**Hand-over after the visit to the importer**

The buyer supplies a chain of toy shops and supermarkets and needs a small folding camera quadcopter for beginners, 100,000 a year. The chain reopens the price every spring. It is a cheap product and cost matters in every decision. One body must therefore serve two versions, with and without obstacle sensing.

What they need:

- Folded by hand, with everything still fitted, it goes into their 170 x 125 x 70 mm pouch.
- Ready to fly, it weighs under 250 g, to stay in the lightest legal class.
- It hovers for 15 minutes on one 3.7 V lithium cell. Their shipping approval covers single cells only.
- Full thrust is at least one and a half times the weight, for flying in a breeze.
- The arms must stay open in flight without the user locking anything.
- The front camera turns from level to straight down in under 3 seconds, from the handset.
- It holds its place indoors, without satellite signals.
- Obstacle sensing looks to all four sides. The user fits or removes it without tools.
- The battery comes out by hand and charges from the USB Micro-B, 5 V lead already in their carton.
- A button on the craft must cut all power even if the software hangs.
- At dusk the pilot must be able to tell nose from tail.
- Users break blades. They must be able to change one with a single small key.
- A clumsy landing can put the whole weight on one foot.

It is flown dry, indoors and outdoors.

We have moulding, pressing, machining and a toolroom in house, with assembly lines. Our usual suppliers cover castings, extrusions, springs, fasteners, foam, electronics, motors and cells.

The designer's answer:

**What the pouch and the cell demand**

The pouch and the 15 minutes pull against each other. Long hover wants large, slow rotors, and the pouch wants none. I start with a budget of 170 g. Adding up the pieces gives more: body 48, battery 53, motors 32, arms 24, boards 12, blades 9, camera 8, sensing unit 5, screws and wire 7, so about 198 g. I size on that, which is 1.9 N.

The load cases are:

- full thrust, 0.86 N at each motor;
- a motor's peak reaction, 12 mN m about the upright axis;
- a landing with 1.9 N on one foot.

**Folding four arms beside one body**

The front arms fold rearward and the rear arms forward. Their motors sit 92.5 and 96 mm along the arms, and the hinges are 94 mm apart, so folded arms must pass each other. Side by side at one level, each side grows by a motor pod, 18.8 mm, and the 110 mm width becomes about 148 mm. The pouch allows 125.

I put them on two levels instead. The rear motor with its blade hubs stands 18.5 mm above the underside of its arm. The front arms sit 19 mm higher, which leaves 0.5 mm, or 0.3 mm when a blade rides up in its end play. The rear arms must fold first, because the front legs then hang outside them.

A one-piece propeller is cheaper than two hinged blades. Folded lengthwise, a 146 mm propeller on the front motor reaches 55 mm past the tail, and the craft would be 208 mm long. So each blade swings on its own screw, lies back along the arm, and is pulled straight by spinning.

**Rotors for one cell**

At 146 mm, the front rotors pass the body's shoulder by about 3 mm in plan. Geared brushed motors need simpler electronics, but they add wearing gears to a stack with 0.5 mm to spare. I buy 1503 brushless outrunners of 4,500 rpm/V and put the blades straight on the bell.

At 7,500 rpm the back-EMF is 7,500 / 4,500 = 1.7 V. The current of 4.8 A drops 2.0 V across 0.42 ohm of winding, switches, wires and cell. Together that is the cell's 3.7 V, so there is no voltage in reserve. Four motors take 19 A. The 2,000 mAh, 15C cell gives 30 A, and its plug is rated at 30 A.

**A hinge that holds itself open**

A locking lever would be one more thing to forget. Each arm turns on a 9.4 mm journal in a 9.6 mm bore, and an acetal disc retains it. Two springy leaves on the disc carry nubs that drop into grooves at both ends of the swing. With the washer's drag, I estimate that the arm lets go at 0.07 N m, six times the motor's peak reaction. This is to be tested.

Thrust also tries to rock the joint. A bought wave washer preloads it with 15 N. At 0.86 N x 92.5 mm the disc's reaction moves 5.6 mm off the axis, and the disc reaches 6.3 mm. Its two leaves take about 2 N of the preload, though, and the thrust itself 0.9 N, so 80 N mm over the 12.1 N that is left makes 6.6 mm. By this sum the front joint rocks within its play at full thrust, so it needs a stronger wave washer, and then a test. The rear reaction moves 5.2 mm, and a second, upper ring helps there.

Three motor wires and two light wires run inside each arm and out through the middle of the hinge, so folding twists them and does not pull them.

**One frame between two shells**

Hinges split between an upper and a lower shell would put flight loads through the cosmetic seam. Instead one frame has a deck above the battery bay and carries the front hinges, camera and boards. The belly holds the rear arms' lower bearings, with a screw before and behind each to pass their load to the frame. The upper shell carries no flight load, and the power button is a tab cut free in it. Held for two seconds, it opens the main switch through a hardware latch.

**Seeing forward, down and around**

The front camera sits in a pod on two 6 mm trunnions, turned directly by a 2 g servo. The pod weighs under 5 g with its centre less than 10 mm from the axis, so its weight asks for at most 0.5 mN m. The servo is rated at 7, which leaves room for friction and the camera's lead. Looking straight down, the pod clears the ground by more than 3 mm. A second small camera in the belly watches the floor for position.

Obstacle sensing is a turret with four infrared emitters facing outward and one receiver on top. It snaps into a socket in the upper shell and plugs into a four-way connector. Building it into the shell would save the connector but need two shells for the two versions.

**A battery that slides out**

The cell sits in a welded case with its protection and charger. It slides out rearward when the thumb pad is pressed. A loose pouch cell on a lead would be cheaper, but beginners would pinch or pierce it.

**Moulding 100,000 a year**

Shells, arms and cases are injection moulded in ABS, mostly with walls of 1.1 or 1.2 mm. Ribs and deep walls have 0.6° of draft, shallow walls 1°. I shape openings to avoid side cores: the camera's bearings are open at the top, and the emitters' ports are split between the turret's halves. Lenses and nose panel are polycarbonate, blades nylon. The blade screws are headed from wire, since 800,000 a year would be slow to turn.

The arms' side walls are 2.4 mm thick near the root, where the moment is greatest, and thin to 1.2 mm further out.

**Putting it together, and taking it apart**

1. Each arm gets its motor, light and wires, and is closed from below.
2. The rear arms go on the belly and the front arms on the frame.
3. Camera and video module go under the frame, then the belly closes it.
4. The boards go on the deck, and the arm wires are soldered from above.
5. The upper shell is screwed on from below, then come blades, turret and battery.

The user can change battery, turret and blades. A broken arm means opening the shell and unsoldering five wires, and for a rear arm the belly comes off too.

**Check against the brief**

The stronger detent and wave washer called for below are not yet in the model that follows, and hold up its release.

- Pouch, 170 x 125 x 70 mm: met, at 154 x 110 x 63 mm with blades and turret fitted. The width assumes that the user lays the blades back.
- Under 250 g: met by the sum, about 198 g. To be weighed.
- 15 minutes: to be tested, and only just met by the sum. The cell holds 2.0 Ah x 3.7 V = 7.4 Wh. Keeping a tenth in reserve, 7.4 Wh x 0.9 / 26 W is 15.4 minutes. That is less than half a minute to spare on an estimated 26 W, so the power in hover must be measured before the cell's size is fixed. An 1,800 mAh cell, 4 g lighter, would need 25 W and last only about 14 minutes.
- Thrust: met on paper with the cell at 3.7 V, 4 x 0.86 = 3.4 N, or 1.8 times the weight. It falls as the cell runs down, so the last minutes are to be tested.
- Arms stay open: to be tested. By the estimate above, the hinge holds six times the motor's peak reaction.
- Camera: met for speed, 90° in 2 seconds at 45°/s, against the 3 allowed. Turning it from the handset is provided for by the radio, and still to be tried.
- Holding its place, and sensing to four sides: provided for, to be tested.
- Sensing unit off by hand: an estimated 7 N pull, to be tested.
- Battery and USB Micro-B: provided for. The pull needed to part the 30 A plug is to be tested. Charging is slow: 2.0 Ah at 0.3 A takes at least 6.7 hours.
- Power cut: provided for by the hardware latch, which itself stays live and draws about 5 µA. To be tested.
- Nose and tail at dusk: provided for by green lights in front, red behind, and headlights. Whether the pilot can tell them apart at flying distance is to be tested.
- Blade change: met, with one 1.5 mm hexagon key.
- Landing on one foot: missed for a push toward the folded position, otherwise to be tested. A sideways 1.9 N on the 27 mm front leg gives about 5 MPa at its root, which is low for ABS, even if the sharp corner there triples it: ABS yields at about 40 MPa. An upward 1.9 N overcomes the hinge's preload, so the arm rocks within its play. A push toward the folded position gives 1.9 N x 92.5 mm = 0.18 N m, more than the 0.07 N m that the hinge holds, so the arm folds. The detent must hold more than 0.18 N m, still only about 2 N by hand at the motor, and needs a stronger wave washer with it, since stiffer leaves take more of the preload that keeps the arm from rocking in flight. Whether acetal leaves can do that, or a dearer steel spring is needed, has to be worked out.
- Cost: not costed. The weak spots are 68 screws, and separate left and right moulds for arms and covers. Pieces, moulds and assembly must be priced before release, and the buyer must be asked for a target.

The pouch cell needs about a tenth of its thickness to swell, so it takes 12.2 + 1.2 = 13.4 mm. The case leaves it 13.8 mm at its rear end, where it is tightest; a case 2 mm shallower would leave 11.8 mm, less than the cell itself. The case therefore runs on low rails, and the belly's tail wall and the buttresses behind the rear hinges are cut down to let it pass.

design.py (build123d, millimetres) builds the pieces and their assembly, and ends with product, the parts list, where each made piece names the folder of its shop programs. Its other words: bodies: what moves as one, the first standing still; joins: how the copies of a body hold; joints: a tree, each at 0 in the pose drawn; after: joints that move first; holds_by: the pair that keeps a setting, or hand, or load; stops: copies that meet at the end of a range; followers: pushed along until they touch; cables: drawn only; order: each copy with the way it comes from, and how far; show: about six seconds of the product at work; comes_out: pulls right out; limbs: a latch, tab or flap that bends as part of its piece; yearly: how many are made in a year; spec: the ratings, loads, sizes and flows of such a product; drives: what moves each axis; balances: it walks, flies, swims or balances. Part 1 of 3:

FILE: design.py
"""Folding brushless camera quadcopter. The nose points to -y, so +x is the craft's left."""

import math
from collections import namedtuple
from functools import cache

from build123d import *


# ---- Moulding and screws ----
WALL = 1.2
RIB, FRAME_RIB = 1.1, 1.4  # at the free edge; the melt runs further in the frame
DRAFT = 0.6  # degrees on ribs, bosses and deep walls
LEAN = 1  # degrees on shallow walls
PLAY = 0.1  # a side, in journals and nests
SCREW_D, SCREW_HEAD_D, SCREW_HEAD_H = 1.4, 2.7, 1.16  # thread-forming pan head
SHORT_SCREW, LONG_SCREW = 4, 5
PILOT_D, CLEAR_D = 1.1, 1.6
BOSS_D = 3.2
WELL_D, WELL_OUT = 3.1, 5  # a head's recess, and the cup round it
TIP_ROOM = 0.6  # under a screw's tip

# ---- Heights of the body ----
BELLY_Z, BELLY_TOP = 2.5, 7.8
LUG_Z, LUG_TOP = 13.7, 16.5
DECK_Z = 34.3
SEAM = DECK_Z + WALL

# ---- Upper shell ----
WAIST = 21.8  # half width
TAIL_Y = 66.2
# Half outline at the seam, from nose to tail: x, y, corner radius
PLAN = [(0, -80.2, 40), (17.5, -78.3, 6), (30, -71.4, 6), (34, -63, 8), (36.3, -29.5, 7), (WAIST, -8, 5), (WAIST, TAIL_Y, 6)]
PLAN_LEAN = 8
# The spine: y, half width, height of its edge, crown, fall of the flank for each mm outward
SPINE_WAIST = (24, 8.1, 48.4, 0.3, 0.78)
SPINE_FRONT = [(-83, 20.5, 35.9, 0.8, 0.7), (-74, 19.5, 39.5, 0.9, 0.75), (-65, 18.6, 42.5, 1, 0.85), (-54, 17.3, 45.2, 1, 1), (-40, 15.7, 47.2, 1, 1.15),
               (-27, 14.2, 48, 0.8, 1.15), (-14, 12.7, 48.3, 0.7, 1.08), (-1, 11.1, 48.4, 0.5, 0.98), (12, 9.5, 48.4, 0.4, 0.86), SPINE_WAIST]
SPINE_REAR = [SPINE_WAIST, (34, 9.6, 48.2, 0.4, 0.84), (44, 11.2, 47.6, 0.4, 0.92), (53, 12.7, 46.2, 0.5, 0.98), (61, 14.1, 43.3, 0.5, 0.88), (69, 15, 38, 0.5, 0.65)]
# The shoulders, in the same terms
SHOULDER_KNEE = (-30.5, 25.3, 43, 0.05, 0.33)
SHOULDER_REAR = [SHOULDER_KNEE, (-5, 14.2, 43, 0.05, 0.85)]
SHOULDER_FRONT = [(-83, 19, 34.9, 0.05, 0.1), (-74, 19.5, 38.6, 0.05, 0.12), (-65, 21.2, 41, 0.05, 0.22), (-54, 23.5, 42.3, 0.05, 0.3), (-42, 24.8, 42.9, 0.05, 0.33), SHOULDER_KNEE]
PANEL = [(18, -74.5, 1.5), (12.4, -38.6, 2.5)]
PANEL_WALL, PANEL_LEDGE = 1.1, 1.3
PANEL_SCREWS = [(0, -46, 42.6), (0, -59, 39.8)]  # with the height of each post's end
LAMP = [(21.6, -79), (32, -74), (29.9, -67.3), (21.6, -68.4)]  # the headlight's window
LAMP_FLANGE = 1.2
LINING = 2.3  # depth of flanges and ledges under the skin
# The side scoops: outline of the floor, and of the mouth above it
SCOOP_Z = (41, 47.5)
SCOOP_FLOOR = [(15.6, 24), (16.8, 15), (25, 12), (25, 41), (16, 43.5)]
SCOOP_MOUTH = [(10, 24.5), (14.6, 14), (25, 11), (25, 47), (14, 47.5)]
MESH_D, MESH_PITCH = 0.8, 1.6
MESH_ROWS = [(12.5, 22.4, 5), (13.7, 20, 9), (14.9, 17.6, 12)]  # x, first y, holes
HATCH = [(2.9, 36.9), (4.5, 39.4), (7, 59)]  # the seam on each side of the tail's panel
HATCH_W, HATCH_DEPTH = 0.9, 0.5
BUTTON_Y, BUTTON_R, BUTTON_NECK, BUTTON_ROOT, BUTTON_SLIT = 0, 3.7, 3.4, 5.8, 0.8
BUTTON_CORNER, BUTTON_T = 1.5, 1  # its front corners, and the thinned wall that it springs on
PIP_AT, PIP_D, PIP_TOP = (0, -0.6), 4, 50.7  # stands proud for a fingertip, close behind the turret
SWITCH_AT, SWITCH_H, SWITCH_GAP, PLUNGER_D = (0, -1.5), 2.5, 0.3, 2.4
NOTCH_HALF, NOTCH_Y = 7.4, 59.7  # for the battery's thumb pad
SOCKET_HALF, SOCKET_Y, SOCKET_Z = 7.5, (-30, -14), 42  # for the turret's neck
SHELL_SCREWS = [(25, -22), (11.5, 57)]  # heads sunk in the deck
NOSE_SCREW = (29, -59)

# ---- Frame and belly ----
SKIRT_Y, SKIRT_R, SKIRT_WALL = -53, 7, 1.8
BOW_HALF, BOW_KNEE = 20.3, -10  # from here forward the hull narrows, to clear the front hinges
RIBBON_W, RIBBON_T, RIBBON_SLOT = 6.6, 0.3, (25.5, 28.5)  # the front camera's flat lead, and its way through the bow
KEEL, KEEL_LEAN = [(19, -50.2, 4.2), (19, 24, 0), (23, 35, 0), (40, 36, 0), (40, 80, 0)], 35  # foot of the belly's bevel
GILL_Y, GILL_PITCH, GILL_W, GILL_TOPS = -34, 4.5, 1.8, (20, 19, 18, 17, 16)  # air for the video module
TAIL_FOOT = 70.5  # the tail leans out to here at the lugs
LUG_Y = 41
LUG = [(WAIST - 1, LUG_Y, 0), (33, 47.9, 4), (33, 57.7, 5), (WAIST + 0.4, TAIL_FOOT, 0), (WAIST - 1, TAIL_FOOT, 0)]
FLARE = [(WAIST + 0.4, LUG_Y), (24.9, 43.6), (24.9, 54), (WAIST + 0.4, TAIL_FOOT)]  # where the side wall meets the lug
CHIN_Y, CHIN_Z, CHIN_WALL = -61, 31.3, 2
BAY_HALF = 16.9
BELLY_SCREWS, TAIL_SCREW = [(15.6, -44.5), (18.8, 39)], (18.8, 67.5)  # a screw stands before and behind each rear hinge
POST_Z, POST_CORE = 4.8, 5  # where the frame's posts end, and how deep their roots are cored
GUIDE_X, GUIDE_Z, RAIL_X, RAIL_Y = 16.8, 30.5, 14.5, 0  # the battery's side guides and rails, which run out to the bay's mouth
RAMP = (3, 0.9)  # length and rise of their lead-ins
CABLE_WINDOW = (7, -50.5, -40)  # half width, from, to
AIR_WINDOW, AIR_Y = (22, 20), (12, 36)  # in the deck, under the main board
DUCT_X, DUCT_HALF = (17.3, 20.2), 2.1  # the rear arms' wires rise between two webs
LIP_Y, LIP_H = (0, 36.5), 1.2  # locates the upper shell
HINGE_WALL_X, BUTTRESS_X = 18.3, 12
FOOT_AT, FOOT_SIZE = (14.5, 64.5), (2.4, 8)
VENT_SIZE, VENT_PITCH, VENT_COUNT, VENT_Y = (1.4, 15), 3.4, 7, (-8, 12, 32)
ACCESS_D = 4.4  # for the driver

# ---- Arms. An arm's own x runs from its hinge along the beam, its y to the side that lies outward when folded ----
Arm = namedtuple("Arm", "hinge floor sweep length offset root_half tip_half step fold")
FRONT = Arm(hinge=(27.5, -40), floor=27, sweep=32, length=92.5, offset=3.7, root_half=7, tip_half=4.7, step=13, fold=121.3)
REAR = Arm(hinge=(25, 54), floor=8, sweep=26, length=96, offset=6.5, root_half=6.3, tip_half=4.9, step=18.5, fold=116.9)
ARM_H, ROOT_H, ARM_BEVEL = 7, 5.5, 32
STEP_OUTER, STEP_KNEE, STEP_INNER = 2, -2, 5  # the raised back ends in a blunt point
EYE_R, HEEL, POD_R, POD_BLEND = 6.3, 5, 9.4, 5
GUSSET_U = 10  # the eye runs out into the inner flank, without a notch
ROOT_WALL, ROOT_U, EYE_WALL = 2.4, (22, 43), 1.8  # the side walls are thick where the moment is greatest, and thin out between these two places
JOURNAL_D, JOURNAL_H = 9.4, 3
STUB_H, STUB_BORE = 1.6, 7.2  # the rear arm's upper journal, a smooth ring round the wires
WASHER_D, WASHER_BORE, WASHER_T, WASHER_H, WASHER_SEAT = 12.6, 10, 0.2, 0.8, 13  # wave washer for bearing 624: 1.18 high when free, 15 N as fitted
KEYWAY = (6.8, 3)  # also the wires' way
SEAT_Z, COLLAR_R, SHAFT_HOLE, WIRE_GATE = 3.9, 8.2, 5, 4
WELL_TOP, COVER_PAD, NEST_D, NEST_H = 2.1, 0.7, 5.2, 0.9  # the arm's bosses nest in the cover, which so bears as its lower flange
COVER_SCREW_U = (4.2, 30, 66)
LIGHT_U, LIGHT_PINS, LIGHT_PIN_D = 52, 13.4, 1.2
LENS_WINDOW, LENS_FLANGE, LENS_POCKET, LENS_PROUD = (11, 4), (16.4, 6), (8.8, 2.2), 0.3
LIGHT_BOARD_Z = 2.4
LEG_TOP, LEG_FOOT = (7.5, 3, 7), (4.6, 2.2, 7.1)  # length, thickness, distance from the motor's axis
# The hinge disc
DISC_R, DISC_T, DISC_SCREW_R, DISC_HOLE, HUB_HALF = 6.3, 1.2, 3.1, 3, 2.6
LEAF_R, LEAF_T, LEAF_ROOT, SLIT_W, SLIT_R = 4.55, 1.7, 2.7, 0.8, 0.6
NUB_ANGLE, NUB_R, NUB_BASE, NUB_H, NUB_FLANK = 126, (5, 6.1), 2, 0.45, 30  # shallow flanks, so that a leaf which runs tip first climbs out of its groove
NUB_PRELOAD, GROOVE_DEPTH = 0.15, 0.4  # a leaf presses with 1 N in its groove and 3.2 N on the land; with the washer's drag the arm lets go at about 0.07 N m

# ---- Motor: 1503 outrunner, its inside ----
BELL_D, BELL_WALL, BELL_Z, BELL_TOP, BELL_WEB, BELL_RIM, SPOKE_W = 17.6, 0.5, 3.4, 10.4, 1.2, 1.9, 2.4
BASE_D, BASE_T, TUBE_D, TUBE_H = 15.6, 1.8, 5, 8
MOUNT_R, MOUNT_D, MOUNT_L, MOUNT_HEAD = 5, 1.6, 4, (3.2, 1.3)  # ISO 7045 M1.6
MOUNT_TURN, MOUNT_WELL = 20, (3.6, 1.7)  # the screws hold the cover too, and are turned clear of its leg
STATOR_D, STATOR_Z, STACK, TEETH, TOOTH_W = 14.8, 3.9, 3, 9, 1.2
COIL_R, COIL_OVER = (3.7, 6.3), 1.1
MAGNET_T, POLES = 0.7, 12
SHAFT_D, BEARING_D, BEARING_W, CLIP_D, CLIP_T, GROOVE_D = 1.5, 4, 2, 3.2, 0.3, 1.2
PIVOT_R, PIVOT_POST_D, PIVOT_Z, PIVOT_THREAD, PIVOT_PITCH, PIVOT_RELIEF = 5, 4.2, 10.9, 2, 0.4, 0.5

# ---- Blades: radius from the pivot, leading edge, trailing edge, its height, pitch, thickness ----
BLADE = [(1.5, 2.1, -2.1, 2.3, 3, 1.8), (6, 4, -5.2, 2.8, 10, 1.6), (13, 6.1, -8.3, 3.1, 13.5, 1.35), (24, 6.7, -10.2, 3.1, 14.5, 1.2), (37, 6.6, -10.6, 3, 13.5, 1.1),
         (50, 6, -9.1, 2.8, 11.5, 1), (60, 4.8, -6.5, 2.5, 9.5, 0.9), (66, 3.6, -4, 2.2, 8.5, 0.8), (68, 2.2, -2.4, 2, 8, 0.75)]
BLADE_LAND, BLADE_CAMBER = 0.6, 0.035
BLADE_SWING = (-122, 130.5)  # off radial, backward and forward, until it meets the other hub
HUB_D, HUB_H, HUB_FLOOR, HUB_WELL = 6.4, 3.7, 2.5, 4.6
PIN_HEAD_D, PIN_HEAD_H, PIN_SHOULDER_D, PIN_SHOULDER_H, PIN_THREAD_L = 4.2, 1, 2.8, 2.7, 2.5
PIN_KEY, PIN_KEY_DEPTH = 1.5, 1.2
# Rotors: arm, side, direction of the first blade's screw, and how far each blade stands off radial
Rotor = namedtuple("Rotor", "name arm side clockwise turn blades")
ROTORS = [Rotor("front left", FRONT, 1, True, 91, (-123, -65)), Rotor("front right", FRONT, -1, False, 124, (72, 106)),
          Rotor("rear left", REAR, 1, False, 155, (-83, -101)), Rotor("rear right", REAR, -1, True, 209, (-103, -4))]

# ---- Turret ----
TURRET_Z, TURRET_SEAM, TURRET_WALL, TURRET_LEAN = 49.4, 55.5, 1.1, 12
TURRET_PLAN = [(11.9, -39.5, 3), (13.5, -20, 20), (11.2, -3.8, 4.5)]
TURRET_CREST = [(-41, 7.7, 61.7, 0.2, 1.15), (-29, 9, 62, 0.2, 1.25), (-17, 10.2, 61.9, 0.2, 1.4), (-9, 9.8, 61, 0.2, 1.5), (-2, 8.2, 59.3, 0.2, 1.3)]
DOME_AT, DOME_D, DOME_TOP = (0, -21.4), 5, 63.3
EMITTER_D, EMITTER_FLANGE, EMITTER_L, EMITTER_LEGS = 3, 3.8, 5.2, 1.2
EMITTERS = [(14, -20, 0), (0, -3.3, 90), (-14, -20, 180), (0, -40, 270)]  # tip and direction
BAFFLE_D, BAFFLE_BORE = 8.8, 6.8  # shuts the receiver off from the emitters' stray light
TURRET_SCREWS = [(6.3, -32.5), (-6, -11)]
TURRET_BOARD, TURRET_BOARD_Z = [(9, -36, 1), (10, -20, 0), (8.5, -8, 1)], 51.5
HOOK_Y, HOOK_W, HOOK_T, HOOK_BARB, HOOK_CREST, HOOK_Z = -21, 5, 1, 0.4, 41.5, 40.1
HEADER_AT, PITCH, PIN_SIDE, HEADER_OUT, RECEPTACLE_H = (0, -26.8), 2.54, 0.64, 6, 8.5  # 2.54 mm pin header and socket

# ---- Camera but for its nose ----
TILT_Y, TILT_Z, TILT_RANGE = -65, 22, 90
POD_HALF, POD_R_CORNER, POD_FRONT, POD_BACK = (10, 8.5), 3.5, 15.5, 6
BEZEL_D, BEZEL_H = 12, 2.5
TRUNNION_D, TRUNNION_X = 6, 11.9
POD_SCREWS = [(6.3, 4.4), (-6.3, -4.4)]
CAMERA_SIDE, CAMERA_DEPTH, BARREL_D, BARREL_H = 8.5, 5, 7, 3.2
SERVO_SIZE, SERVO_AXIS, SERVO_X, SERVO_SHAFT, SERVO_FLATS = (12.4, 6.2, 13.5), 3.1, 12.1, 3, 2.2
CHEEK_X, CHEEK_R, CHEEK_REAR = (10.4, 26), 5.6, -53.4
BEAM_Y, BEAM_Z = -55, 29.5
BRACKET_SCREW = (14.2, -57.2)
CHEEK_HOLE = (17, 23, -61.5, -56)
VIDEO_AT, VIDEO_SIZE, VIDEO_SCREWS = (0, -30), (26, 28), [(10.5, -41.5), (-10.5, -18.5)]
DOWN_CAMERA_H, DOWN_BARREL_D, VIDEO_TOP = 4.3, 5, 9

# ---- Battery but for its thumb pad ----
PACK_HALF, PACK_Y, PACK_Z, PACK_SEAM, PACK_WALL = 16.6, (-8, 67.2), (13.2, 34.1), 26.5, 1.1
WELD_STEP = 0.5  # the shear joint between the halves, drawn as welded, without the bead that melts
CELL_SIZE, CELL_Y, TAPE_SIZE = (30, 55, 12.2), 37, (22, 44, 0.5)  # the cell may swell by a tenth of its thickness
PAD_Y, PAD_TOP = (60.2, 65), (42.4, 40)
TONGUE_HALF, TONGUE_Y, TONGUE_T, TONGUE_FOOT, TONGUE_SLIT = 7, (37, PAD_Y[1]), 1.7, 6, 0.3  # its foot is welded on a seat in the lid
TONGUE_ROOM, TONGUE_FLOOR = (0.3, 2.8), 1  # the gap under its root and its tip, and the floor that shuts the cell off and stops it
BARB_HALF, BARB_Y, BARB_TOP, BARB_ROOM, LATCH_SWING = 4, (53.5, 56.5), 35.2, 0.5, 5.7  # it catches by 0.8 to 1.1 and drops 1.6
GRIP_HALF, GRIP_OUT = 11, 3
CHARGE_BOARD, CHARGE_PINS = (15.3, -6.7, 8), [(-12.9, -4.4), (8.3, 6)]
CHARGE_RESTS = [(12.3, -0.6), (0.75, 6.8)]
CHARGE_LED = (12.5, 5.2)
USB_Y, USB_NOTCH = -0.6, (8.6, 0.6, 3.2)  # USB Micro-B receptacle: width, below and above the board's top
POWER_SOCKET, POWER_PLUG, PLUG_Z, BLADE_PITCH, CONTACT = (10, 7, 4.5), (11, 4), 26, 5, (0.8, 4.5, 3.2)
POWER_PIN_D, POWER_HOLE_D = 2, 2.2

# ---- Boards ----
MAIN_T, SMALL_T = 1, 0.8
MAIN_Z, MAIN_HALF, MAIN_Y = 37.3, 17.5, (-38, 50)
MAIN_SCREWS, MAIN_RESTS = [(14.5, -35), (14, 33)], [(7, -4)]
BOARD_HOLE_D = 1.7
HEAD_BOARD, HEAD_SCREW, HEAD_LED = [(22, -70.5, 1), (27.6, -68.6, 1), (27.6, -63, 1)], (7, -66.7), (24.8, -67.3)
BARO_AT, FOAM_SIZE, FOAM_R, FOAM_TOP = (0, 29.5), (10, 10, 10), 1.5, 47.4  # the foam sticks to the shell, and its bare face presses on the barometer
Lead = namedtuple("Lead", "at ways")  # JST SH, with pin 1, the supply, at +x; no two have the same number of ways
LEADS = {"Headlight": Lead((-8, -34.5), 2), "Video": Lead((0, -34.5), 4), "Servo": Lead((8, -34.5), 3)}
LEAD_SOCKET, LEAD_PLUG = (2, 2.9, 4.25), (1, 2.1, 5)  # each way adds 1 mm to the length
# The arms' wires lie on long lands on the board's top, each anchored by a plated hole
WIRE_PITCH, LIGHT_PITCH, PHASE_LAND, LIGHT_LAND = 3.6, 2.2, (2.4, 1.6), (2, 1.2)
PHASE_PADS = {FRONT: [(15.7, -29.4 + k * WIRE_PITCH) for k in range(3)], REAR: [(11.2 - k * WIRE_PITCH, 48.2) for k in range(3)]}
LIGHT_PADS = {FRONT: [(15.9, -18.8 + k * LIGHT_PITCH) for k in range(2)], REAR: [(16.1 - k * LIGHT_PITCH, 47.9) for k in range(2)]}
ANTENNA_PAD = (9, 26)
CELL_PADS = [(-1.7, 4), (3.2, 4)]
LIGHT_WIRE_PADS = [(-3.8, 1.5), (-3.8, -1.5)]
HEAD_WIRE_PADS = [(1.5, -65), (-1.5, -65)]  # plus and return, in the order of the socket's pins
PHASE_WIRE, LIGHT_WIRE, CELL_WIRE = 0.8, 0.5, 1.8  # AWG 26 and 32 in thin-wall insulation, and tinned copper


# ======== Sketch and feature helpers ========

def tan(degrees):
    return math.tan(math.radians(degrees))


def polar(r, degrees):
    return r * math.cos(math.radians(degrees)), r * math.sin(math.radians(degrees))


def pair(*spots):
    """Each spot and its image across the middle plane."""
    return [(side * x, *rest) for x, *rest in spots for side in (1, -1)]


def whole(half):
    """A symmetric outline from its +x half, which runs from nose to tail."""
    return [*half, *[(-x, *rest) for x, *rest in reversed(half) if x]]


def rectangle(x0, x1, y0, y1, r=0):
    return [(x0, y0, r), (x1, y0, r), (x1, y1, r), (x0, y1, r)]


def centred(size, at=(0, 0), r=0):
    return rectangle(at[0] - size[0] / 2, at[0] + size[0] / 2, at[1] - size[1] / 2, at[1] + size[1] / 2, r)


def inside(outline, by):
    """An anticlockwise outline of (x, y, radius) corners with every side moved inward."""
    corners = []
    for before, here, after in zip(outline[-1:] + outline, outline, outline[1:] + outline[:1]):
        come, go = (Vector(*here[:2]) - Vector(*before[:2])).normalized(), (Vector(*after[:2]) - Vector(*here[:2])).normalized()
        shift = Vector(-come.Y - go.Y, come.X + go.X) * (by / (1 + come.dot(go)))
        radius = here[2] if len(here) > 2 else 0
        corners.append((here[0] + shift.X, here[1] + shift.Y, radius and max(radius - math.copysign(1, come.cross(go).Z) * by, 0)))
    return corners


def sketch(outline, z=0):
    face = Face(Wire.make_polygon([(x, y, z) for x, y, *_ in outline]))
    for x, y, *radius in outline:
        if any(radius):
            face = face.fillet_2d(radius[0], [face.vertices().sort_by_distance((x, y, z))[0]])
    return face


def prism(outline, z0, z1, lean=0):
    """The outline at z0 extruded to z1, its sides leaning in by the draft angle."""
    way = math.copysign(1, z1 - z0)
    solid = Solid.extrude(sketch(outline, z0), (0, 0, z1 - z0))
    sides = [f for f in solid.faces() if abs(f.normal_at().Z) < 0.5]
    return solid.draft(sides, Plane((0, 0, z0), z_dir=(0, 0, way)), lean) if lean else solid


def cone(at, d, z0, z1, lean=0):
    """Diameter d at z0, narrowing toward z1 by the draft angle."""
    foot, high = Plane((at[0], at[1], z0), z_dir=(0, 0, math.copysign(1, z1 - z0))), abs(z1 - z0)
    return Solid.make_cone(d / 2, d / 2 - high * tan(lean), high, foot) if lean else Solid.make_cylinder(d / 2, high, foot)


def along_x(profile, x0, x1):
    """A (y, z) profile extruded across the craft."""
    return Solid.extrude(Face(Wire.make_polygon([(x0, y, z) for y, z in profile])), (x1 - x0, 0, 0))


def ruled(*levels):
    """A straight loft through (outline, height) pairs."""
    return Solid.make_loft([sketch(outline, z).outer_wire() for outline, z in levels], ruled=True)


def both(solid):
    return [solid, solid.mirror(Plane.YZ)]


def bosses(spots, d, tip, root):
    """Drafted posts, of diameter d at their free end."""
    add([cone(at, d, tip, root, -DRAFT) for at in spots])


def holes(spots, d, z0, z1, lean=0):
    add([cone(at, d, z0, z1, lean) for at in spots], mode=Mode.SUBTRACT)


def pilots(spots, mouth, floor):
    """Holes for thread-forming screws, with a lead-in."""
    holes(spots, PILOT_D, mouth, floor)
    holes(spots, SCREW_D + PLAY, mouth, mouth + math.copysign(0.25, floor - mouth), 45)


def ribs(x0, x1, y0, y1, tip, root, lean=DRAFT):
    """A drafted rib and its mirror image, sized at the free edge."""
    add(both(prism(rectangle(x0, x1, y0, y1), tip, root, -lean)))


def windows(x0, x1, y0, y1, z0, z1, r=0, lean=0):
    """A window on the middle line, or one on each side."""
    cutter = prism(rectangle(x0, x1, y0, y1, r), z0, z1, lean)
    add(cutter if x0 < 0 else both(cutter), mode=Mode.SUBTRACT)


def crest(rows, depth, low):
    """A crowned back with two flat flanks, lofted along y and lying depth under the skin."""
    sections = []
    for k, (y, half, z, crown, fall) in enumerate(rows):
        before, after = rows[max(k - 1, 0)], rows[min(k + 1, len(rows) - 1)]
        climb = 0 if rows[k] in (SPINE_WAIST, SHOULDER_KNEE) else (after[2] - before[2]) / (after[0] - before[0])
        drop = depth * math.hypot(1, climb)
        half, z = half - (depth * math.hypot(1, climb, fall) - drop) / fall, z - drop
        reach = min((z - low - 1) / fall, 20)
        side = [(half, y, z), (half + reach, y, z - reach * fall), (half + reach, y, low)]
        flanks = Wire.make_polygon(side + [(-x, y, h) for x, y, h in reversed(side)], close=False)
        sections.append(Wire([*flanks.edges(), Edge.make_three_point_arc((-half, y, z), (0, y, z + crown), side[0])]))
    return Solid.make_loft(sections, ruled=len(rows) == 2)


def vee(width, high):
    """The section of a detent's nub or groove."""
    run = abs(high) / tan(NUB_FLANK)
    return [(-width / 2, 0), (width / 2, 0), (width / 2 - run, high), (run - width / 2, high)]


def hinge_bearings(arm, z, way):
    """On both sides of the craft, from the face z that the disc runs on: the bore, the washer's seat, and the grooves that the disc's nubs wedge into, open and folded."""
    hinges, seat = pair(arm.hinge), z + way * (JOURNAL_H - WASHER_H)
    holes(hinges, JOURNAL_D + 2 * PLAY, z, seat)
    holes(hinges, JOURNAL_D + 2 * PLAY + 0.4, seat, seat - way, 45)
    holes(hinges, WASHER_SEAT, seat, seat + way * WASHER_H)
    groove = along_x([(v, z + h) for v, h in vee(NUB_BASE - 2 * NUB_PRELOAD / tan(NUB_FLANK), way * GROOVE_DEPTH)], -DISC_R - 2 * PLAY, DISC_R + 2 * PLAY)
    for side in (1, -1):
        for turned in (0, arm.fold):
            add(groove.moved(Location((side * arm.hinge[0], arm.hinge[1], 0), heading(arm, side, turned) - way * NUB_ANGLE)), mode=Mode.SUBTRACT)


# ======== Upper shell, nose panel and headlights ========

@cache
def spine(depth):
    return crest(SPINE_FRONT, depth, SEAM - 6).fuse(crest(SPINE_REAR, depth, SEAM - 6))


@cache
def canopy(depth, foot=SEAM):
    """The skin of the upper shell, or what lies depth under it."""
    shoulders = crest(SHOULDER_FRONT, depth, SEAM - 7).fuse(crest(SHOULDER_REAR, depth, SEAM - 7))
    walls = prism(inside(whole(PLAN), depth - (SEAM - foot) * tan(PLAN_LEAN)), foot, SEAM + 14.5, PLAN_LEAN)
    return (spine(depth).fuse(shoulders) & walls).solid()


def scoops(depth):
    return both(ruled((inside(SCOOP_FLOOR, -depth), SCOOP_Z[0] - depth), (inside(SCOOP_MOUTH, -depth * 1.6), SCOOP_Z[1])))


def panel_prism(grow):
    return prism(inside(whole(PANEL), -grow), SEAM + 0.5, TURRET_Z + 1)


def lamp_prism(grow):
    return prism(inside(LAMP, -grow), SEAM - 2, TURRET_Z)


def hatch_seams(grow):
    half = HATCH_W / 2
    strip = [(x + half, y) for x, y in HATCH] + [(x - half, y) for x, y in reversed(HATCH)]
    return both(prism(inside(strip, -grow), SEAM + 4, TURRET_Z + 1))


def turret_socket(grow, z0, z1, lean=-DRAFT):
    return prism(inside(rectangle(-SOCKET_HALF, SOCKET_HALF, *SOCKET_Y, 1.5), -grow), z0, z1, lean)


def tail_notch():
    return prism(rectangle(-NOTCH_HALF, NOTCH_HALF, NOTCH_Y, TAIL_FOOT), SEAM, TURRET_Z, -DRAFT)


def panel_cups():
    """The seats of the nose panel's posts."""
    return [cone(at, BOSS_D + 2 * PLAY, at[2], TURRET_Z, -DRAFT) for at in PANEL_SCREWS]


def make_upper_shell():
    cups, seat = pair(*SHELL_SCREWS), SEAM + 1
    with BuildPart() as room:
        add(canopy(WALL, SEAM - 1))
        add(scoops(WALL), mode=Mode.SUBTRACT)
        add(panel_prism(WALL).cut(spine(LINING)), mode=Mode.SUBTRACT)  # ledge under the nose panel
        add([seam.cut(spine(WALL + HATCH_DEPTH)) for seam in hatch_seams(0.8)], mode=Mode.SUBTRACT)
        add(prism(centred((2 * BUTTON_R + 2 * BUTTON_SLIT, 8), (0, BUTTON_ROOT), 1), SEAM, TURRET_Z) & spine(BUTTON_T))
        for at in PANEL_SCREWS:
            holes([at], WELL_OUT + 0.4, at[2] - 1, TURRET_Z, -DRAFT)
        holes(cups, BOSS_D, seat, TURRET_Z, -DRAFT)  # screw bosses
        holes(pair(NOSE_SCREW), BOSS_D, SEAM, TURRET_Z, -DRAFT)
        holes([SWITCH_AT], PLUNGER_D, MAIN_Z + MAIN_T + SWITCH_H + SWITCH_GAP, TURRET_Z, -DRAFT)  # the button's plunger
    with BuildSketch(Plane.XY.offset(TURRET_Z - 3)) as slit:  # leaves the power button on a springy neck
        for grow, mode in ((BUTTON_SLIT, Mode.ADD), (0, Mode.SUBTRACT)):
            with Locations((0, BUTTON_Y)):
                Circle(BUTTON_R + grow, mode=mode)
                add(sketch([*rectangle(-BUTTON_R - grow, BUTTON_R + grow, -BUTTON_R - grow, 0, BUTTON_CORNER + grow)[:2], (BUTTON_R + grow, 0), (-BUTTON_R - grow, 0)]), mode=mode)
                Rectangle(BUTTON_NECK + 2 * grow, BUTTON_ROOT - BUTTON_Y, align=(Align.CENTER, Align.MIN), mode=mode)
    with BuildPart() as shell:
        add(canopy(0))
        add(scoops(0), mode=Mode.SUBTRACT)
        add(panel_prism(PLAY).cut(spine(PANEL_LEDGE)), mode=Mode.SUBTRACT)
        add([seam.cut(spine(HATCH_DEPTH)) for seam in hatch_seams(0)], mode=Mode.SUBTRACT)
        add(room.part, mode=Mode.SUBTRACT)
        # turret socket
        add(turret_socket(WALL, SOCKET_Z, TURRET_Z - 1.6))
        add(turret_socket(WALL + 0.2, TURRET_Z - 1.7, TURRET_Z, 0))
        add(turret_socket(0, SOCKET_Z, TURRET_Z), mode=Mode.SUBTRACT)
        add(prism(centred((WALL, 2 * WALL), (0, SOCKET_Y[1] - 0.2)), TURRET_Z, SOCKET_Z, -DRAFT))  # key
        extrude(slit.sketch, amount=4, mode=Mode.SUBTRACT)
        add(cone(PIP_AT, PIP_D, SPINE_WAIST[2], PIP_TOP, 5))
        fillet(shell.edges().group_by(Axis.Z)[-1], 0.5)
        # mesh in the scoops
        holes(pair(*[(x, y + k * MESH_PITCH) for x, y, count in MESH_ROWS for k in range(count)]), MESH_D, SCOOP_Z[0] - 3, TURRET_Z)
        add(both(lamp_prism(PLAY)), mode=Mode.SUBTRACT)
        add(tail_notch(), mode=Mode.SUBTRACT)
        add(panel_cups(), mode=Mode.SUBTRACT)
        for at in PANEL_SCREWS:
            holes([at], CLEAR_D, at[2] - 2, at[2] + 1)
        pilots(cups, seat, SEAM + SHORT_SCREW + TIP_ROOM)
        pilots(pair(NOSE_SCREW), SEAM, DECK_Z + SHORT_SCREW + TIP_ROOM)
    return shell.part


def make_nose_panel():
    with BuildPart() as room:
        add(spine(PANEL_WALL))
        for at in PANEL_SCREWS:
            holes([at], BOSS_D, at[2], TURRET_Z + 1, -DRAFT)  # posts
    with BuildPart() as panel:
        add(panel_prism(0))
        add(spine(0), mode=Mode.INTERSECT)
        add(room.part, mode=Mode.SUBTRACT)
        for at in PANEL_SCREWS:
            pilots([at], at[2], at[2] - 1 + SHORT_SCREW + TIP_ROOM)
    return panel.part


@cache
def make_left_headlight_lens():
    with BuildPart() as flange:
        add(lamp_prism(LAMP_FLANGE))
        add(canopy(WALL + PLAY), mode=Mode.INTERSECT)
        add(panel_prism(WALL + PLAY), mode=Mode.SUBTRACT)
    with BuildPart() as lens:
        add(lamp_prism(0))
        add(canopy(0), mode=Mode.INTERSECT)
        add(flange.part)
        add(canopy(LINING, SEAM - 1), mode=Mode.SUBTRACT)
    return lens.part


def make_right_headlight_lens():
    with BuildPart() as lens:
        mirror(make_left_headlight_lens(), about=Plane.YZ)
    return lens.part


# ======== Frame and belly ========

def heading(arm, side, turned=0):
    """The direction of an arm in plan, folded by so many degrees."""
    left = turned - arm.sweep if arm is FRONT else arm.sweep - turned
    return left if side > 0 else 180 - left


def tail_y(z):
    return TAIL_FOOT - (TAIL_FOOT - TAIL_Y) * (z - LUG_Z) / (DECK_Z - LUG_Z)


@cache
def haunches(depth, foot=LUG_Z):
    """The flared tail with its two lugs, or what lies depth inside it."""
    flare = [(x, min(y, tail_y(LUG_TOP - WALL))) for x, y in FLARE]
    crown = [(WAIST, FLARE[0][1] + 0.3), (WAIST, FLARE[1][1] + 0.3), (WAIST, TAIL_Y - 6), (WAIST - 1.6, TAIL_Y)]
    low = [*FLARE[:-1], (FLARE[-1][0], tail_y(foot))]
    tail = ruled((inside(whole(low), depth), foot), (inside(whole(flare), depth), LUG_TOP - WALL), (inside(whole(crown), depth), DECK_Z))
    lug = [(x - 4 * (x < WAIST), y + 0.3 * (y == LUG_Y) - 0.8 * (y == TAIL_FOOT), r) for x, y, r in LUG]
    lug = [(WAIST - 5, lug[0][1], 0), (WAIST, lug[0][1], 0), *lug[1:]]
    return tail.fuse(*both(prism(inside(lug, depth), foot, LUG_TOP - depth, 3)))


def hull(end):
    """Half outline of the side walls under the deck, from the bow back to y = end."""
    return [(BOW_HALF, SKIRT_Y, SKIRT_R), (WAIST, BOW_KNEE, 0), (WAIST, end, 0)]


def bow_notch():
    """Open from below, so that the camera's lead is laid in; a tongue of the belly fills it up to the lead's slot."""
    half = RIBBON_W / 2 + 0.8
    return prism(rectangle(-half, half, SKIRT_Y - 1, SKIRT_Y + 3), BELLY_TOP, RIBBON_SLOT[1], DRAFT)


def make_frame():
    hinges, posts, cups, (hinge_x, hinge_y) = pair(FRONT.hinge), pair(*BELLY_SCREWS), pair(*SHELL_SCREWS), REAR.hinge
    with BuildPart() as room:
        add(prism(inside(whole(hull(LUG_Y + WALL + 3)), SKIRT_WALL), DECK_Z, BELLY_Z, -DRAFT))
        add(haunches(WALL, LUG_Z - 1))
        add(prism(rectangle(-BAY_HALF, BAY_HALF, TAIL_Y - 10, TAIL_FOOT + 2), DECK_Z, BELLY_Z, -DRAFT))  # the bay's mouth
        # upper bearings of the rear arms: outboard a half ring; inboard, where thrust pushes the stub, the two webs of the wires' duct
        add(both(cone(REAR.hinge, JOURNAL_D + 2 * (PLAY + 0.95), LUG_Z, DECK_Z, -DRAFT) & prism(rectangle(hinge_x - 0.5, 40, 40, 70), LUG_Z, DECK_Z, -DRAFT)), mode=Mode.SUBTRACT)
        for y in (hinge_y - DUCT_HALF - WALL, hinge_y + DUCT_HALF):
            add(both(prism(rectangle(DUCT_X[0], hinge_x, y, y + WALL), LUG_Z, DECK_Z, -DRAFT)), mode=Mode.SUBTRACT)
        add(both(cone(REAR.hinge, JOURNAL_D + 2 * PLAY, LUG_Z - 1, LUG_TOP - WALL)))
        holes(pair(TAIL_SCREW), BOSS_D, POST_Z, DECK_Z, -DRAFT)
    with BuildPart() as chin:
        add(prism(whole(PLAN), DECK_Z, CHIN_Z, 18))
        add(prism(inside(whole(PLAN), CHIN_WALL), DECK_Z, CHIN_Z), mode=Mode.SUBTRACT)
        split(bisect_by=Plane.XZ.offset(-CHIN_Y), keep=Keep.TOP)
    with BuildPart() as frame:
        add(prism(whole(hull(LUG_Y + WALL)), DECK_Z, BELLY_TOP, DRAFT))
        add(haunches(0))
        add(room.part, mode=Mode.SUBTRACT)
        add(prism(whole(PLAN), DECK_Z, SEAM))
        add(chin.part)
        # front hinge bosses and open stops; folded, each motor pod lies against the wall
        boss_z, heel_y = FRONT.floor + ROOT_H + 2 * PLAY, FRONT.hinge[1] - 8
        add([cone(at, WASHER_SEAT + 2, boss_z, DECK_Z) for at in hinges])
        ribs(BOW_HALF - 0.5, FRONT.hinge[0], heel_y, FRONT.hinge[1] + EYE_R + 0.7, boss_z, DECK_Z)
        ribs(BOW_HALF - 1, FRONT.hinge[0] - HEEL, heel_y - 1, heel_y + 1, FRONT.floor + WALL, DECK_Z, DRAFT)
        # posts for the belly and the video module, guides and end stops for the battery
        bosses(posts, BOSS_D, POST_Z, DECK_Z)
        bosses(pair(TAIL_SCREW), BOSS_D, POST_Z, LUG_Z)
        bosses(VIDEO_SCREWS, BOSS_D - 0.2, VIDEO_TOP, DECK_Z)
        for (x, y), half, wall in zip(BELLY_SCREWS, (FRAME_RIB / 2, WALL), (BOW_HALF, WAIST)):
            ribs(x + 0.8, wall - 0.8, y - half, y + half, BELLY_TOP, DECK_Z)
        mouth = TAIL_Y - 0.8
        guide = [(GUIDE_X, PACK_Y[0]), (GUIDE_X + RIB, PACK_Y[0]), (GUIDE_X + RIB, mouth), (GUIDE_X + RAMP[1] / 2, mouth), (GUIDE_X, mouth - RAMP[0])]
        add(both(prism(guide, GUIDE_Z, DECK_Z, -DRAFT)))
        ribs(POWER_PLUG[0] / 2 + 2.5, RAIL_X, PACK_Y[0] - FRAME_RIB, PACK_Y[0], PACK_SEAM, DECK_Z, LEAN)
        # tongues that close the camera's bearings and hold its servo down
        ribs(CHEEK_X[0], CHEEK_X[0] + FRAME_RIB, TILT_Y - 2.8, TILT_Y + 2.8, TILT_Z + TRUNNION_D / 2 + PLAY, DECK_Z)
        add(prism(rectangle(SERVO_X + 2, SERVO_X + SERVO_SIZE[0] - 2, TILT_Y - FRAME_RIB / 2, TILT_Y + FRAME_RIB / 2), TILT_Z - SERVO_AXIS + SERVO_SIZE[2], DECK_Z))
        # on the deck: board posts, screw cups and locating lips
        bosses(pair(*MAIN_SCREWS, *MAIN_RESTS), BOSS_D, MAIN_Z, SEAM)
        bosses(pair(HEAD_SCREW), BOSS_D, DECK_Z - 2.5, DECK_Z)
        bosses(cups, WELL_OUT, SEAM + 1, SEAM)
        ribs(WAIST - WALL - 0.3 - FRAME_RIB, WAIST - WALL - 0.3, *LIP_Y, SEAM + LIP_H, SEAM)
        ribs(0, 12, HEAD_BOARD[0][1] - 1.2 - FRAME_RIB, HEAD_BOARD[0][1] - 1.2, SEAM + 1, SEAM)
        # openings
        for k, top in enumerate(GILL_TOPS):
            windows(BOW_HALF - 2.5, WAIST + 1, GILL_Y + k * GILL_PITCH, GILL_Y + k * GILL_PITCH + GILL_W, BELLY_TOP, top, lean=LEAN)
        add(bow_notch(), mode=Mode.SUBTRACT)
        hinge_bearings(FRONT, SEAM, -1)
        windows(-CABLE_WINDOW[0], *CABLE_WINDOW, DECK_Z, SEAM, 2)
        add([prism(centred(AIR_WINDOW, (0, y), 3), DECK_Z, SEAM) for y in AIR_Y], mode=Mode.SUBTRACT)
        windows(*DUCT_X, hinge_y - DUCT_HALF + 0.3, hinge_y + DUCT_HALF - 0.3, DECK_Z, SEAM, 0.6)
        add(prism(rectangle(*CHEEK_HOLE, 1), DECK_Z, SEAM), mode=Mode.SUBTRACT)
        windows(-POWER_PLUG[0] / 2 - PLAY, POWER_PLUG[0] / 2 + PLAY, PACK_Y[0] - POWER_PLUG[1] - 3 * PLAY, PACK_Y[0] + CONTACT[1], DECK_Z, SEAM)
        windows(-2.5 * PITCH, 2.5 * PITCH, HEADER_AT[1] - 2, HEADER_AT[1] + 2, DECK_Z, SEAM, 1)
        windows(-BARB_HALF - 0.5, BARB_HALF + 0.5, BARB_Y[0] - 0.5, BARB_Y[1] + BARB_ROOM, DECK_Z, SEAM)
        windows(-NOTCH_HALF, NOTCH_HALF, NOTCH_Y, TAIL_FOOT, DECK_Z, SEAM)
        holes(cups, WELL_D, DECK_Z, SEAM)
        holes([*cups, *pair(NOSE_SCREW, BRACKET_SCREW)], CLEAR_D, DECK_Z, SEAM + 1)
        pilots(pair(*MAIN_SCREWS), MAIN_Z, DECK_Z)
        pilots(pair(HEAD_SCREW), SEAM, DECK_Z - 2.5)
        pilots(posts + pair(TAIL_SCREW), POST_Z, POST_Z + LONG_SCREW)
        pilots(VIDEO_SCREWS, VIDEO_TOP, VIDEO_TOP + SHORT_SCREW)
        holes(posts + VIDEO_SCREWS, BOSS_D - WALL, SEAM, SEAM - POST_CORE, LEAN)
    return frame.part


def belly_hull(end):
    """Half outline of the side walls at their foot."""
    return inside(whole(hull(end)), (DECK_Z - BELLY_TOP) * tan(DRAFT))[:3]


def belly_outline():
    bow, knee, _ = belly_hull(LUG_Y)
    return whole([bow, knee, (knee[0], LUG_Y + 0.3, 0), *LUG[1:3], (LUG[3][0], TAIL_FOOT, 2)])


def keel(depth):
    """The bevel along the belly's bow and sides, or what lies depth inside it."""
    return prism(inside(whole(KEEL), depth / math.cos(math.radians(KEEL_LEAN))), BELLY_Z, BELLY_TOP, -KEEL_LEAN)


def belly_room(depth):
    bow, knee, _ = belly_hull(LUG_Y)
    tub = whole([bow, knee, (knee[0], LUG_Y + 2.4, 0), (HINGE_WALL_X, LUG_Y + 2.4, 0), (HINGE_WALL_X, TAIL_FOOT, 0)])
    return prism(inside(tub, depth), BELLY_TOP, BELLY_Z + depth, LEAN) & keel(depth)


def make_belly():
    hinges, posts, floor = pair(REAR.hinge), pair(*BELLY_SCREWS, TAIL_SCREW), BELLY_Z + WALL
    bearing_z, rail_z, bow_y = REAR.floor - JOURNAL_H, PACK_Z[0] - PLAY, belly_outline()[0][1]
    hollow = inside([(HINGE_WALL_X - 1.1, LUG_Y + 1.5, 0), (WAIST + 2, LUG_Y + 1.5, 0), *LUG[1:3], (LUG[3][0], TAIL_FOOT, 0), (HINGE_WALL_X - 1.1, TAIL_FOOT, 0)], 1.1)
    with BuildPart() as belly:
        add(prism(belly_outline(), BELLY_TOP, BELLY_Z, LEAN))
        add(keel(0), mode=Mode.INTERSECT)
        add(belly_room(WALL - PLAY), mode=Mode.SUBTRACT)
        # the lower lugs are hollow underneath, round the bearings of the rear arms
        add(both(prism(hollow, BELLY_Z, BELLY_TOP - WALL, DRAFT)), mode=Mode.SUBTRACT)
        add([cone(at, WASHER_SEAT + 1.4, bearing_z, BELLY_TOP - WALL) for at in hinges])
        hinge_bearings(REAR, bearing_z, 1)
        # walls behind the hinges, with the open stops; tail wall and battery rails
        heel_y = REAR.hinge[1] + 9.5
        ribs(HINGE_WALL_X - 1, HINGE_WALL_X - PLAY, LUG_Y + 2, heel_y, LUG_Z, BELLY_TOP)
        ribs(HINGE_WALL_X - 1, WAIST - 0.8, LUG_Y + 1.45, LUG_Y + 2.45, LUG_Z, BELLY_TOP)
        ribs(BUTTRESS_X, REAR.hinge[0] - HEEL - 0.03, heel_y - WALL, heel_y + WALL, LUG_Z, BELLY_TOP, DRAFT - 0.1)
        ribs(BUTTRESS_X - 0.04, HINGE_WALL_X - 0.8, heel_y - WALL - 0.04, heel_y + WALL + 0.04, BELLY_TOP, floor - PLAY)
        add(prism(rectangle(-WAIST + 1, WAIST - 1, TAIL_FOOT - 1.1, TAIL_FOOT), BELLY_TOP, LUG_Z, DRAFT))
        ribs(RAIL_X - 0.5, RAIL_X + 0.5, RAIL_Y, TAIL_FOOT - 0.6, rail_z, floor - PLAY)
        # the battery's way out, over the buttresses and the tail wall
        way_out = [(LUG_Y, rail_z), (TAIL_FOOT - RAMP[0], rail_z), (TAIL_FOOT, rail_z - RAMP[1]), (TAIL_FOOT, LUG_Z + 1), (LUG_Y, LUG_Z + 1)]
        add(along_x(way_out, -BAY_HALF, BAY_HALF), mode=Mode.SUBTRACT)
        # the tongue under the camera's lead
        tongue = rectangle(-RIBBON_W / 2 - 0.6, RIBBON_W / 2 + 0.6, bow_y, bow_y + SKIRT_WALL - 2 * PLAY)
        add(prism(tongue, BELLY_TOP, RIBBON_SLOT[0], DRAFT))
        add(prism(tongue, BELLY_TOP, BELLY_Z, -DRAFT) & belly_room(WALL / 2))
        # sockets for the frame's posts
        bosses(pair(*BELLY_SCREWS), WELL_OUT, POST_Z + 1, floor - PLAY)
        add([cone(at, WELL_OUT + 0.4, BELLY_Z, BELLY_TOP - WALL, -DRAFT).fuse(cone(at, WELL_OUT + 0.4, BELLY_TOP, BELLY_TOP - WALL, -DRAFT)) for at in pair(TAIL_SCREW)])
        holes(posts, BOSS_D + 2 * PLAY, POST_Z, BELLY_TOP, -DRAFT)
        holes(posts, WELL_D, BELLY_Z, POST_Z - 1)
        holes(posts, CLEAR_D, BELLY_Z, POST_Z)
        # window of the downward camera
        holes([VIDEO_AT], DOWN_BARREL_D + 0.8, BELLY_Z, floor)
        holes([VIDEO_AT], DOWN_BARREL_D + 1.8, BELLY_Z, BELLY_Z + 0.6, 45)
        # feet, vents, and the driver's way to the upper shell's rear screws
        add([prism(centred(FOOT_SIZE, at, 1), 0, BELLY_Z, -8) for at in pair(FOOT_AT)])
        with BuildSketch(Plane.XY.offset(BELLY_Z)):
            with Locations(*[(0, y) for y in VENT_Y]):
                with GridLocations(VENT_PITCH, 0, VENT_COUNT, 1):
                    SlotOverall(VENT_SIZE[1], VENT_SIZE[0], rotation=90)
        extrude(amount=WALL, mode=Mode.SUBTRACT)
        holes(pair(SHELL_SCREWS[1]), ACCESS_D, BELLY_Z, floor)
    return belly.part


# ======== Arms ========

def half_width(arm, u):
    return arm.root_half + (arm.tip_half - arm.root_half) * u / arm.length


def flank(arm, u, side):
    return u, arm.offset + side * half_width(arm, u)


def motor_axis(arm):
    return arm.length, arm.offset


def cover_screws(arm):
    """The first stands beside the hinge, against the outer wall; the wires pass on its other side."""
    root, *others = COVER_SCREW_U
    return [(root, flank(arm, root, 1)[1] - ROOT_WALL - NEST_D / 2 - 2 * PLAY), *[(u, arm.offset) for u in others]]


def light_pins(arm):
    return [(LIGHT_U + side * LIGHT_PINS / 2, arm.offset) for side in (1, -1)]


def motor_screws(arm):
    return [(arm.length + x, arm.offset + y) for x, y in (polar(MOUNT_R, MOUNT_TURN + a) for a in (0, 120, 240))]


def beam(arm):
    """The arm in plan: blended into the motor pod, with a heel that lies square to the body when it is open."""
    nx, ny = polar(1, 180 - arm.sweep)
    taper = (arm.tip_half - arm.root_half) / arm.length
    heel_u = (HEEL - ny * (arm.offset + arm.root_half)) / (nx + ny * taper)
    neck = arm.length - POD_R - 0.5
    tip = [(arm.length - 3, arm.offset + side * (POD_R - 1.4), 0) for side in (-1, 1)]
    gusset = [(*polar(EYE_R - 0.3, -60), 0), (*flank(arm, GUSSET_U, -1), 0)]
    return [*gusset, (*flank(arm, neck, -1), POD_BLEND), *tip, (*flank(arm, neck, 1), POD_BLEND), (*flank(arm, heel_u, 1), 1.6), (HEEL * nx, HEEL * ny, 0)]


def arm_plan(arm, depth, z0, z1, lean):
    """Beam, hinge eye and motor pod as one drafted body, depth inside their outline."""
    return prism(inside(beam(arm), depth), z0, z1, lean).fuse(cone((0, 0), 2 * (EYE_R - depth), z0, z1, lean), cone(motor_axis(arm), 2 * (POD_R - depth), z0, z1, lean))


def arm_back(arm, depth):
    """The outline of the raised back."""
    end = arm.length - POD_R + 2.5
    return inside([flank(arm, arm.step + STEP_INNER, -1), flank(arm, end, -1), flank(arm, end, 1), flank(arm, arm.step + STEP_OUTER, 1), (arm.step - 0.8, arm.offset + STEP_KNEE)], depth)


def thick_walls(arm, gap):
    """What the root's thick side walls leave of the channel; further out it is wider than the arm."""
    walls = [(-EYE_R, ROOT_WALL), (ROOT_U[0], ROOT_WALL), (2 * ROOT_U[1] - ROOT_U[0], 2 * WALL - ROOT_WALL), (arm.length + POD_R, -2 * POD_R)]
    sides = [[(u, arm.offset + side * (half_width(arm, u) - wall - gap)) for u, wall in walls] for side in (-1, 1)]
    return prism(sides[0] + sides[1][::-1], WALL, ARM_H, LEAN)

def channel(arm, gap, top):
    """The inside of beam and hinge eye up to z = top, less a gap all round."""
    return (prism(inside(beam(arm), WALL + gap), WALL, top, LEAN) & thick_walls(arm, gap)).fuse(cone((0, 0), 2 * (EYE_R - EYE_WALL - gap), WALL, top, LEAN))


def arm_room(arm):
    """The wire channel, and the room under the motor's seat."""
    pod, roof = motor_axis(arm), ROOT_H - WALL
    back = prism(arm_back(arm, WALL + 2 * PLAY), roof, ARM_H - WALL, 15) & thick_walls(arm, 0)
    room = channel(arm, 0, roof).fuse(back, cone(pod, 2 * (POD_R - WALL), WALL, roof, LEAN))
    gate = prism(rectangle(pod[0] - POD_R - 1, pod[0] - COLLAR_R + 1.8, pod[1] - WIRE_GATE / 2, pod[1] + WIRE_GATE / 2), WALL, ARM_H - WALL, LEAN)
    return room.cut(cone(pod, 2 * POD_R - 2 * PLAY, SEAT_Z - WALL, ARM_H)).fuse(gate)


def journal(z0, z1):
    """A hinge journal with its lead-in."""
    way = math.copysign(1, z1 - z0)
    add(cone((0, 0), JOURNAL_D, z0, z1 - way * 0.3))
    add(cone((0, 0), JOURNAL_D, z1 - way * 0.3, z1, 45))


def disc_seat(end, through):
    """The keyway and the two screw holes in a journal's end."""
    add(prism(centred(KEYWAY[::-1], r=0.8), end, through, DRAFT), mode=Mode.SUBTRACT)
    pilots(pair((DISC_SCREW_R, 0)), end, through)


@cache
def arm_shell(arm):
    pod, ceiling, (root_screw, *beam_screws) = motor_axis(arm), ARM_H - WALL, cover_screws(arm)
    with BuildPart() as shell:
        add(arm_plan(arm, 0, WALL, ROOT_H, LEAN))
        add(prism(arm_back(arm, 0.15), ROOT_H, ARM_H, ARM_BEVEL))
        add(cone(pod, 2 * (POD_R - (ROOT_H - WALL) * tan(LEAN)), ROOT_H, ARM_H, 8))
        holes([pod], 2 * COLLAR_R, ARM_H, SEAT_Z, LEAN)
        add(arm_room(arm), mode=Mode.SUBTRACT)  # all inside
        holes([pod], SHAFT_HOLE, WALL, ARM_H)
        holes(motor_screws(arm), MOUNT_D + 2 * PLAY, WALL, ARM_H)
        bosses([root_screw], BOSS_D, WELL_TOP, ROOT_H - WALL)
        bosses(beam_screws, BOSS_D, WELL_TOP, ceiling)
        pilots(cover_screws(arm), WELL_TOP, WALL + SHORT_SCREW + TIP_ROOM)
        bosses(light_pins(arm), LIGHT_PIN_D + 1, LIGHT_BOARD_Z + SMALL_T, ceiling)
        add([cone(at, LIGHT_PIN_D, LIGHT_BOARD_Z + SMALL_T, LIGHT_BOARD_Z + PLAY, 5) for at in light_pins(arm)])
        if arm is FRONT:
            journal(ROOT_H, ROOT_H + JOURNAL_H)
            disc_seat(ROOT_H + JOURNAL_H, ROOT_H - WALL - PLAY)
        else:
            journal(ROOT_H, ROOT_H + STUB_H)
            holes([(0, 0)], STUB_BORE, ROOT_H - WALL - PLAY, ROOT_H + STUB_H)
            holes([(0, 0)], STUB_BORE + 0.6, ROOT_H + STUB_H, ROOT_H, 45)  # eases the rim that the wires pass
    return shell.part


@cache
def arm_cover(arm):
    """The plate that closes an arm from below."""
    pod, seat = motor_axis(arm), SEAT_Z - WALL
    with BuildPart() as cover:
        add(arm_plan(arm, 0, WALL, 0, 12))
        if arm is FRONT:  # the leg stands on a thick ring, which the motor's three screws clamp to the arm
            add(cone(pod, 2 * (POD_R - WALL - PLAY), WALL, seat, LEAN))
            holes([pod], SHAFT_HOLE - 0.4, WALL, seat)
            foot, top = (centred(size[:2], (arm.length, arm.offset + size[2]), 1) for size in (LEG_FOOT, LEG_TOP))
            add(ruled((foot, -arm.floor), (top, 0)))
        else:  # the journal stands on a pad, which fits into the arm's root
            bosses(motor_screws(arm), MOUNT_WELL[0] + 1.8, seat, WALL)
            add(channel(arm, PLAY, WALL + COVER_PAD) & prism(rectangle(-EYE_R, arm.step, -20, 20), 0, ARM_H))
            journal(0, -JOURNAL_H)
            disc_seat(-JOURNAL_H, WALL + COVER_PAD + PLAY)
        holes(motor_screws(arm), MOUNT_WELL[0], 0, MOUNT_WELL[1])
        holes(motor_screws(arm), MOUNT_D + 2 * PLAY, 0, seat)
        bosses(cover_screws(arm), NEST_D, WELL_TOP + NEST_H, WALL)
        holes(cover_screws(arm), BOSS_D + PLAY, WELL_TOP, WELL_TOP + NEST_H, -5)
        holes(cover_screws(arm), WELL_D, 0, WALL)
        holes(cover_screws(arm), CLEAR_D, 0, WELL_TOP)
        add(prism(inside(centred(LENS_WINDOW, (LIGHT_U, arm.offset), 1), -PLAY), 0, WALL), mode=Mode.SUBTRACT)
    return cover.part


def other_hand(piece):
    with BuildPart() as image:
        mirror(piece, about=Plane.XZ)
    return image.part


def make_front_right_arm():
    return arm_shell(FRONT)


def make_front_left_arm():
    return other_hand(arm_shell(FRONT))


def make_rear_left_arm():
    return arm_shell(REAR)


def make_rear_right_arm():
    return other_hand(arm_shell(REAR))


def make_front_right_cover():
    return arm_cover(FRONT)


def make_front_left_cover():
    return other_hand(arm_cover(FRONT))


def make_rear_left_cover():
    return arm_cover(REAR)


def make_rear_right_cover():
    return other_hand(arm_cover(REAR))


def make_arm_lens():
    with BuildPart() as lens:
        with BuildSketch(Plane.XY.offset(WALL)):
            RectangleRounded(*LENS_FLANGE, 1)
        extrude(amount=LIGHT_BOARD_Z - WALL)
        with BuildSketch(Plane.XY.offset(WALL)):
            RectangleRounded(*LENS_WINDOW, 1)
        extrude(amount=-WALL - LENS_PROUD, taper=3)
        with BuildSketch(Plane.XY.offset(LIGHT_BOARD_Z)):
            RectangleRounded(*LENS_POCKET, 0.4)
        extrude(amount=-1.4, taper=LEAN, mode=Mode.SUBTRACT)
    return lens.part


def make_hinge_disc():
    """Holds an arm in its bearing. Its rim is two lands that run on the bearing's face, and two curved leaves with the detent nubs.."""
    nub = along_x(vee(NUB_BASE, -NUB_H), *NUB_R)
    with BuildSketch() as slit:  # frees one leaf from the hub
        Circle(LEAF_R)
        with Locations((0, HUB_HALF)):
            Rectangle(2 * DISC_R, DISC_R, align=(Align.CENTER, Align.MIN), mode=Mode.INTERSECT)
            fillet(slit.vertices().sort_by(Axis.X)[-1], SLIT_R)
            Rectangle(DISC_R, SLIT_W, align=(Align.MAX, Align.MIN))
    with BuildPart() as disc:
        add(cone((0, 0), 2 * DISC_R, 0, LEAF_T))
        holes([(0, 0)], 2 * LEAF_R, DISC_T, LEAF_T)
        with BuildSketch():
            with PolarLocations(0, 2):
                add(slit.sketch)
            Circle(DISC_HOLE / 2)
            with PolarLocations(DISC_SCREW_R, 2):
                Circle(SCREW_D / 2 + 0.05)
        extrude(amount=LEAF_T, mode=Mode.SUBTRACT)
        with BuildSketch():  # keys
            with GridLocations(0, HUB_HALF + DISC_HOLE / 2, 1, 2):
                RectangleRounded(KEYWAY[1] - 2 * PLAY, 1, 0.3)
        extrude(amount=-1, taper=3)
        with PolarLocations(0, 2, NUB_ANGLE):
            add(nub)
    return disc.part


def washer_edge(d):
    wave = (WASHER_H - WASHER_T) / 2
    return Edge.make_spline([(*polar(d / 2, a), wave + polar(wave, 3 * a)[0]) for a in range(0, 360, 10)], periodic=True)


def make_hinge_washer():
    """Three waves, drawn at their working height. It draws the disc down on the bearing, and so takes up the hinge's play.."""
    with BuildPart() as washer:
        extrude(Face.make_surface_from_curves(washer_edge(WASHER_BORE), washer_edge(WASHER_D)), amount=WASHER_T, dir=(0, 0, 1))
    return washer.part


# ======== Motors and blades ========

def make_motor_base():
    with BuildPart() as base:
        with BuildSketch():
            Circle(BASE_D / 2)
            with PolarLocations(BASE_D / 2 - 0.6, 3, 60):
                Circle(3, mode=Mode.SUBTRACT)  # air and leads
            with PolarLocations(MOUNT_R, 3):
                Circle(MOUNT_D / 2, mode=Mode.SUBTRACT)
        extrude(amount=BASE_T)
        add(cone((0, 0), TUBE_D, 0, TUBE_H))
        holes([(0, 0)], BEARING_D - 0.8, 0, TUBE_H)
        for z in (0, TUBE_H - BEARING_W):
            holes([(0, 0)], BEARING_D, z, z + BEARING_W)
    return base.part


def make_motor_stator():
    with BuildPart() as stator:
        with BuildSketch(Plane.XY.offset(STATOR_Z)):
            Circle(STATOR_D / 2)
            Circle(STATOR_D / 2 - 0.7, mode=Mode.SUBTRACT)
            with PolarLocations(STATOR_D / 2, TEETH, 180 / TEETH):
                Rectangle(2, 1.1, mode=Mode.SUBTRACT)  # slot mouths
            with PolarLocations(0, TEETH):
                Rectangle(STATOR_D / 2 - 0.3, TOOTH_W, align=(Align.MIN, Align.CENTER))
            Circle(COIL_R[0] - 0.2)
            Circle(TUBE_D / 2, mode=Mode.SUBTRACT)
        extrude(amount=STACK)
    return stator.part


def make_motor_windings():
    with BuildPart() as coil:
        for r in COIL_R:
            with BuildSketch(Plane.YZ.offset(r)):
                with Locations((0, STATOR_Z + STACK / 2)):
                    RectangleRounded(2 * r * tan(180 / TEETH) - 0.5, STACK + 2 * COIL_OVER, 0.9)
        loft()
        with Locations((COIL_R[0], 0, STATOR_Z + STACK / 2)):
            Box(STATOR_D, TOOTH_W, STACK, mode=Mode.SUBTRACT)
    with BuildPart() as windings:
        with PolarLocations(0, TEETH):
            add(coil.part)
        with BuildSketch(Plane.XY.offset(STATOR_Z - COIL_OVER + 0.3)):  # the wire that links the coils
            Circle(COIL_R[0] + 0.3)
            Circle(COIL_R[0] - 0.5, mode=Mode.SUBTRACT)
        extrude(amount=0.5)
    return windings.part


def make_motor_bearing():
    with BuildPart() as bearing:
        add(cone((0, 0), BEARING_D, 0, BEARING_W))
        with BuildSketch(Plane.XY, Plane.XY.offset(BEARING_W)):  # shields
            Circle(BEARING_D / 2 - 0.35)
            Circle(SHAFT_D / 2 + 0.35, mode=Mode.SUBTRACT)
        extrude(amount=0.1, both=True, mode=Mode.SUBTRACT)
        holes([(0, 0)], SHAFT_D + 0.04, 0, BEARING_W)
    return bearing.part
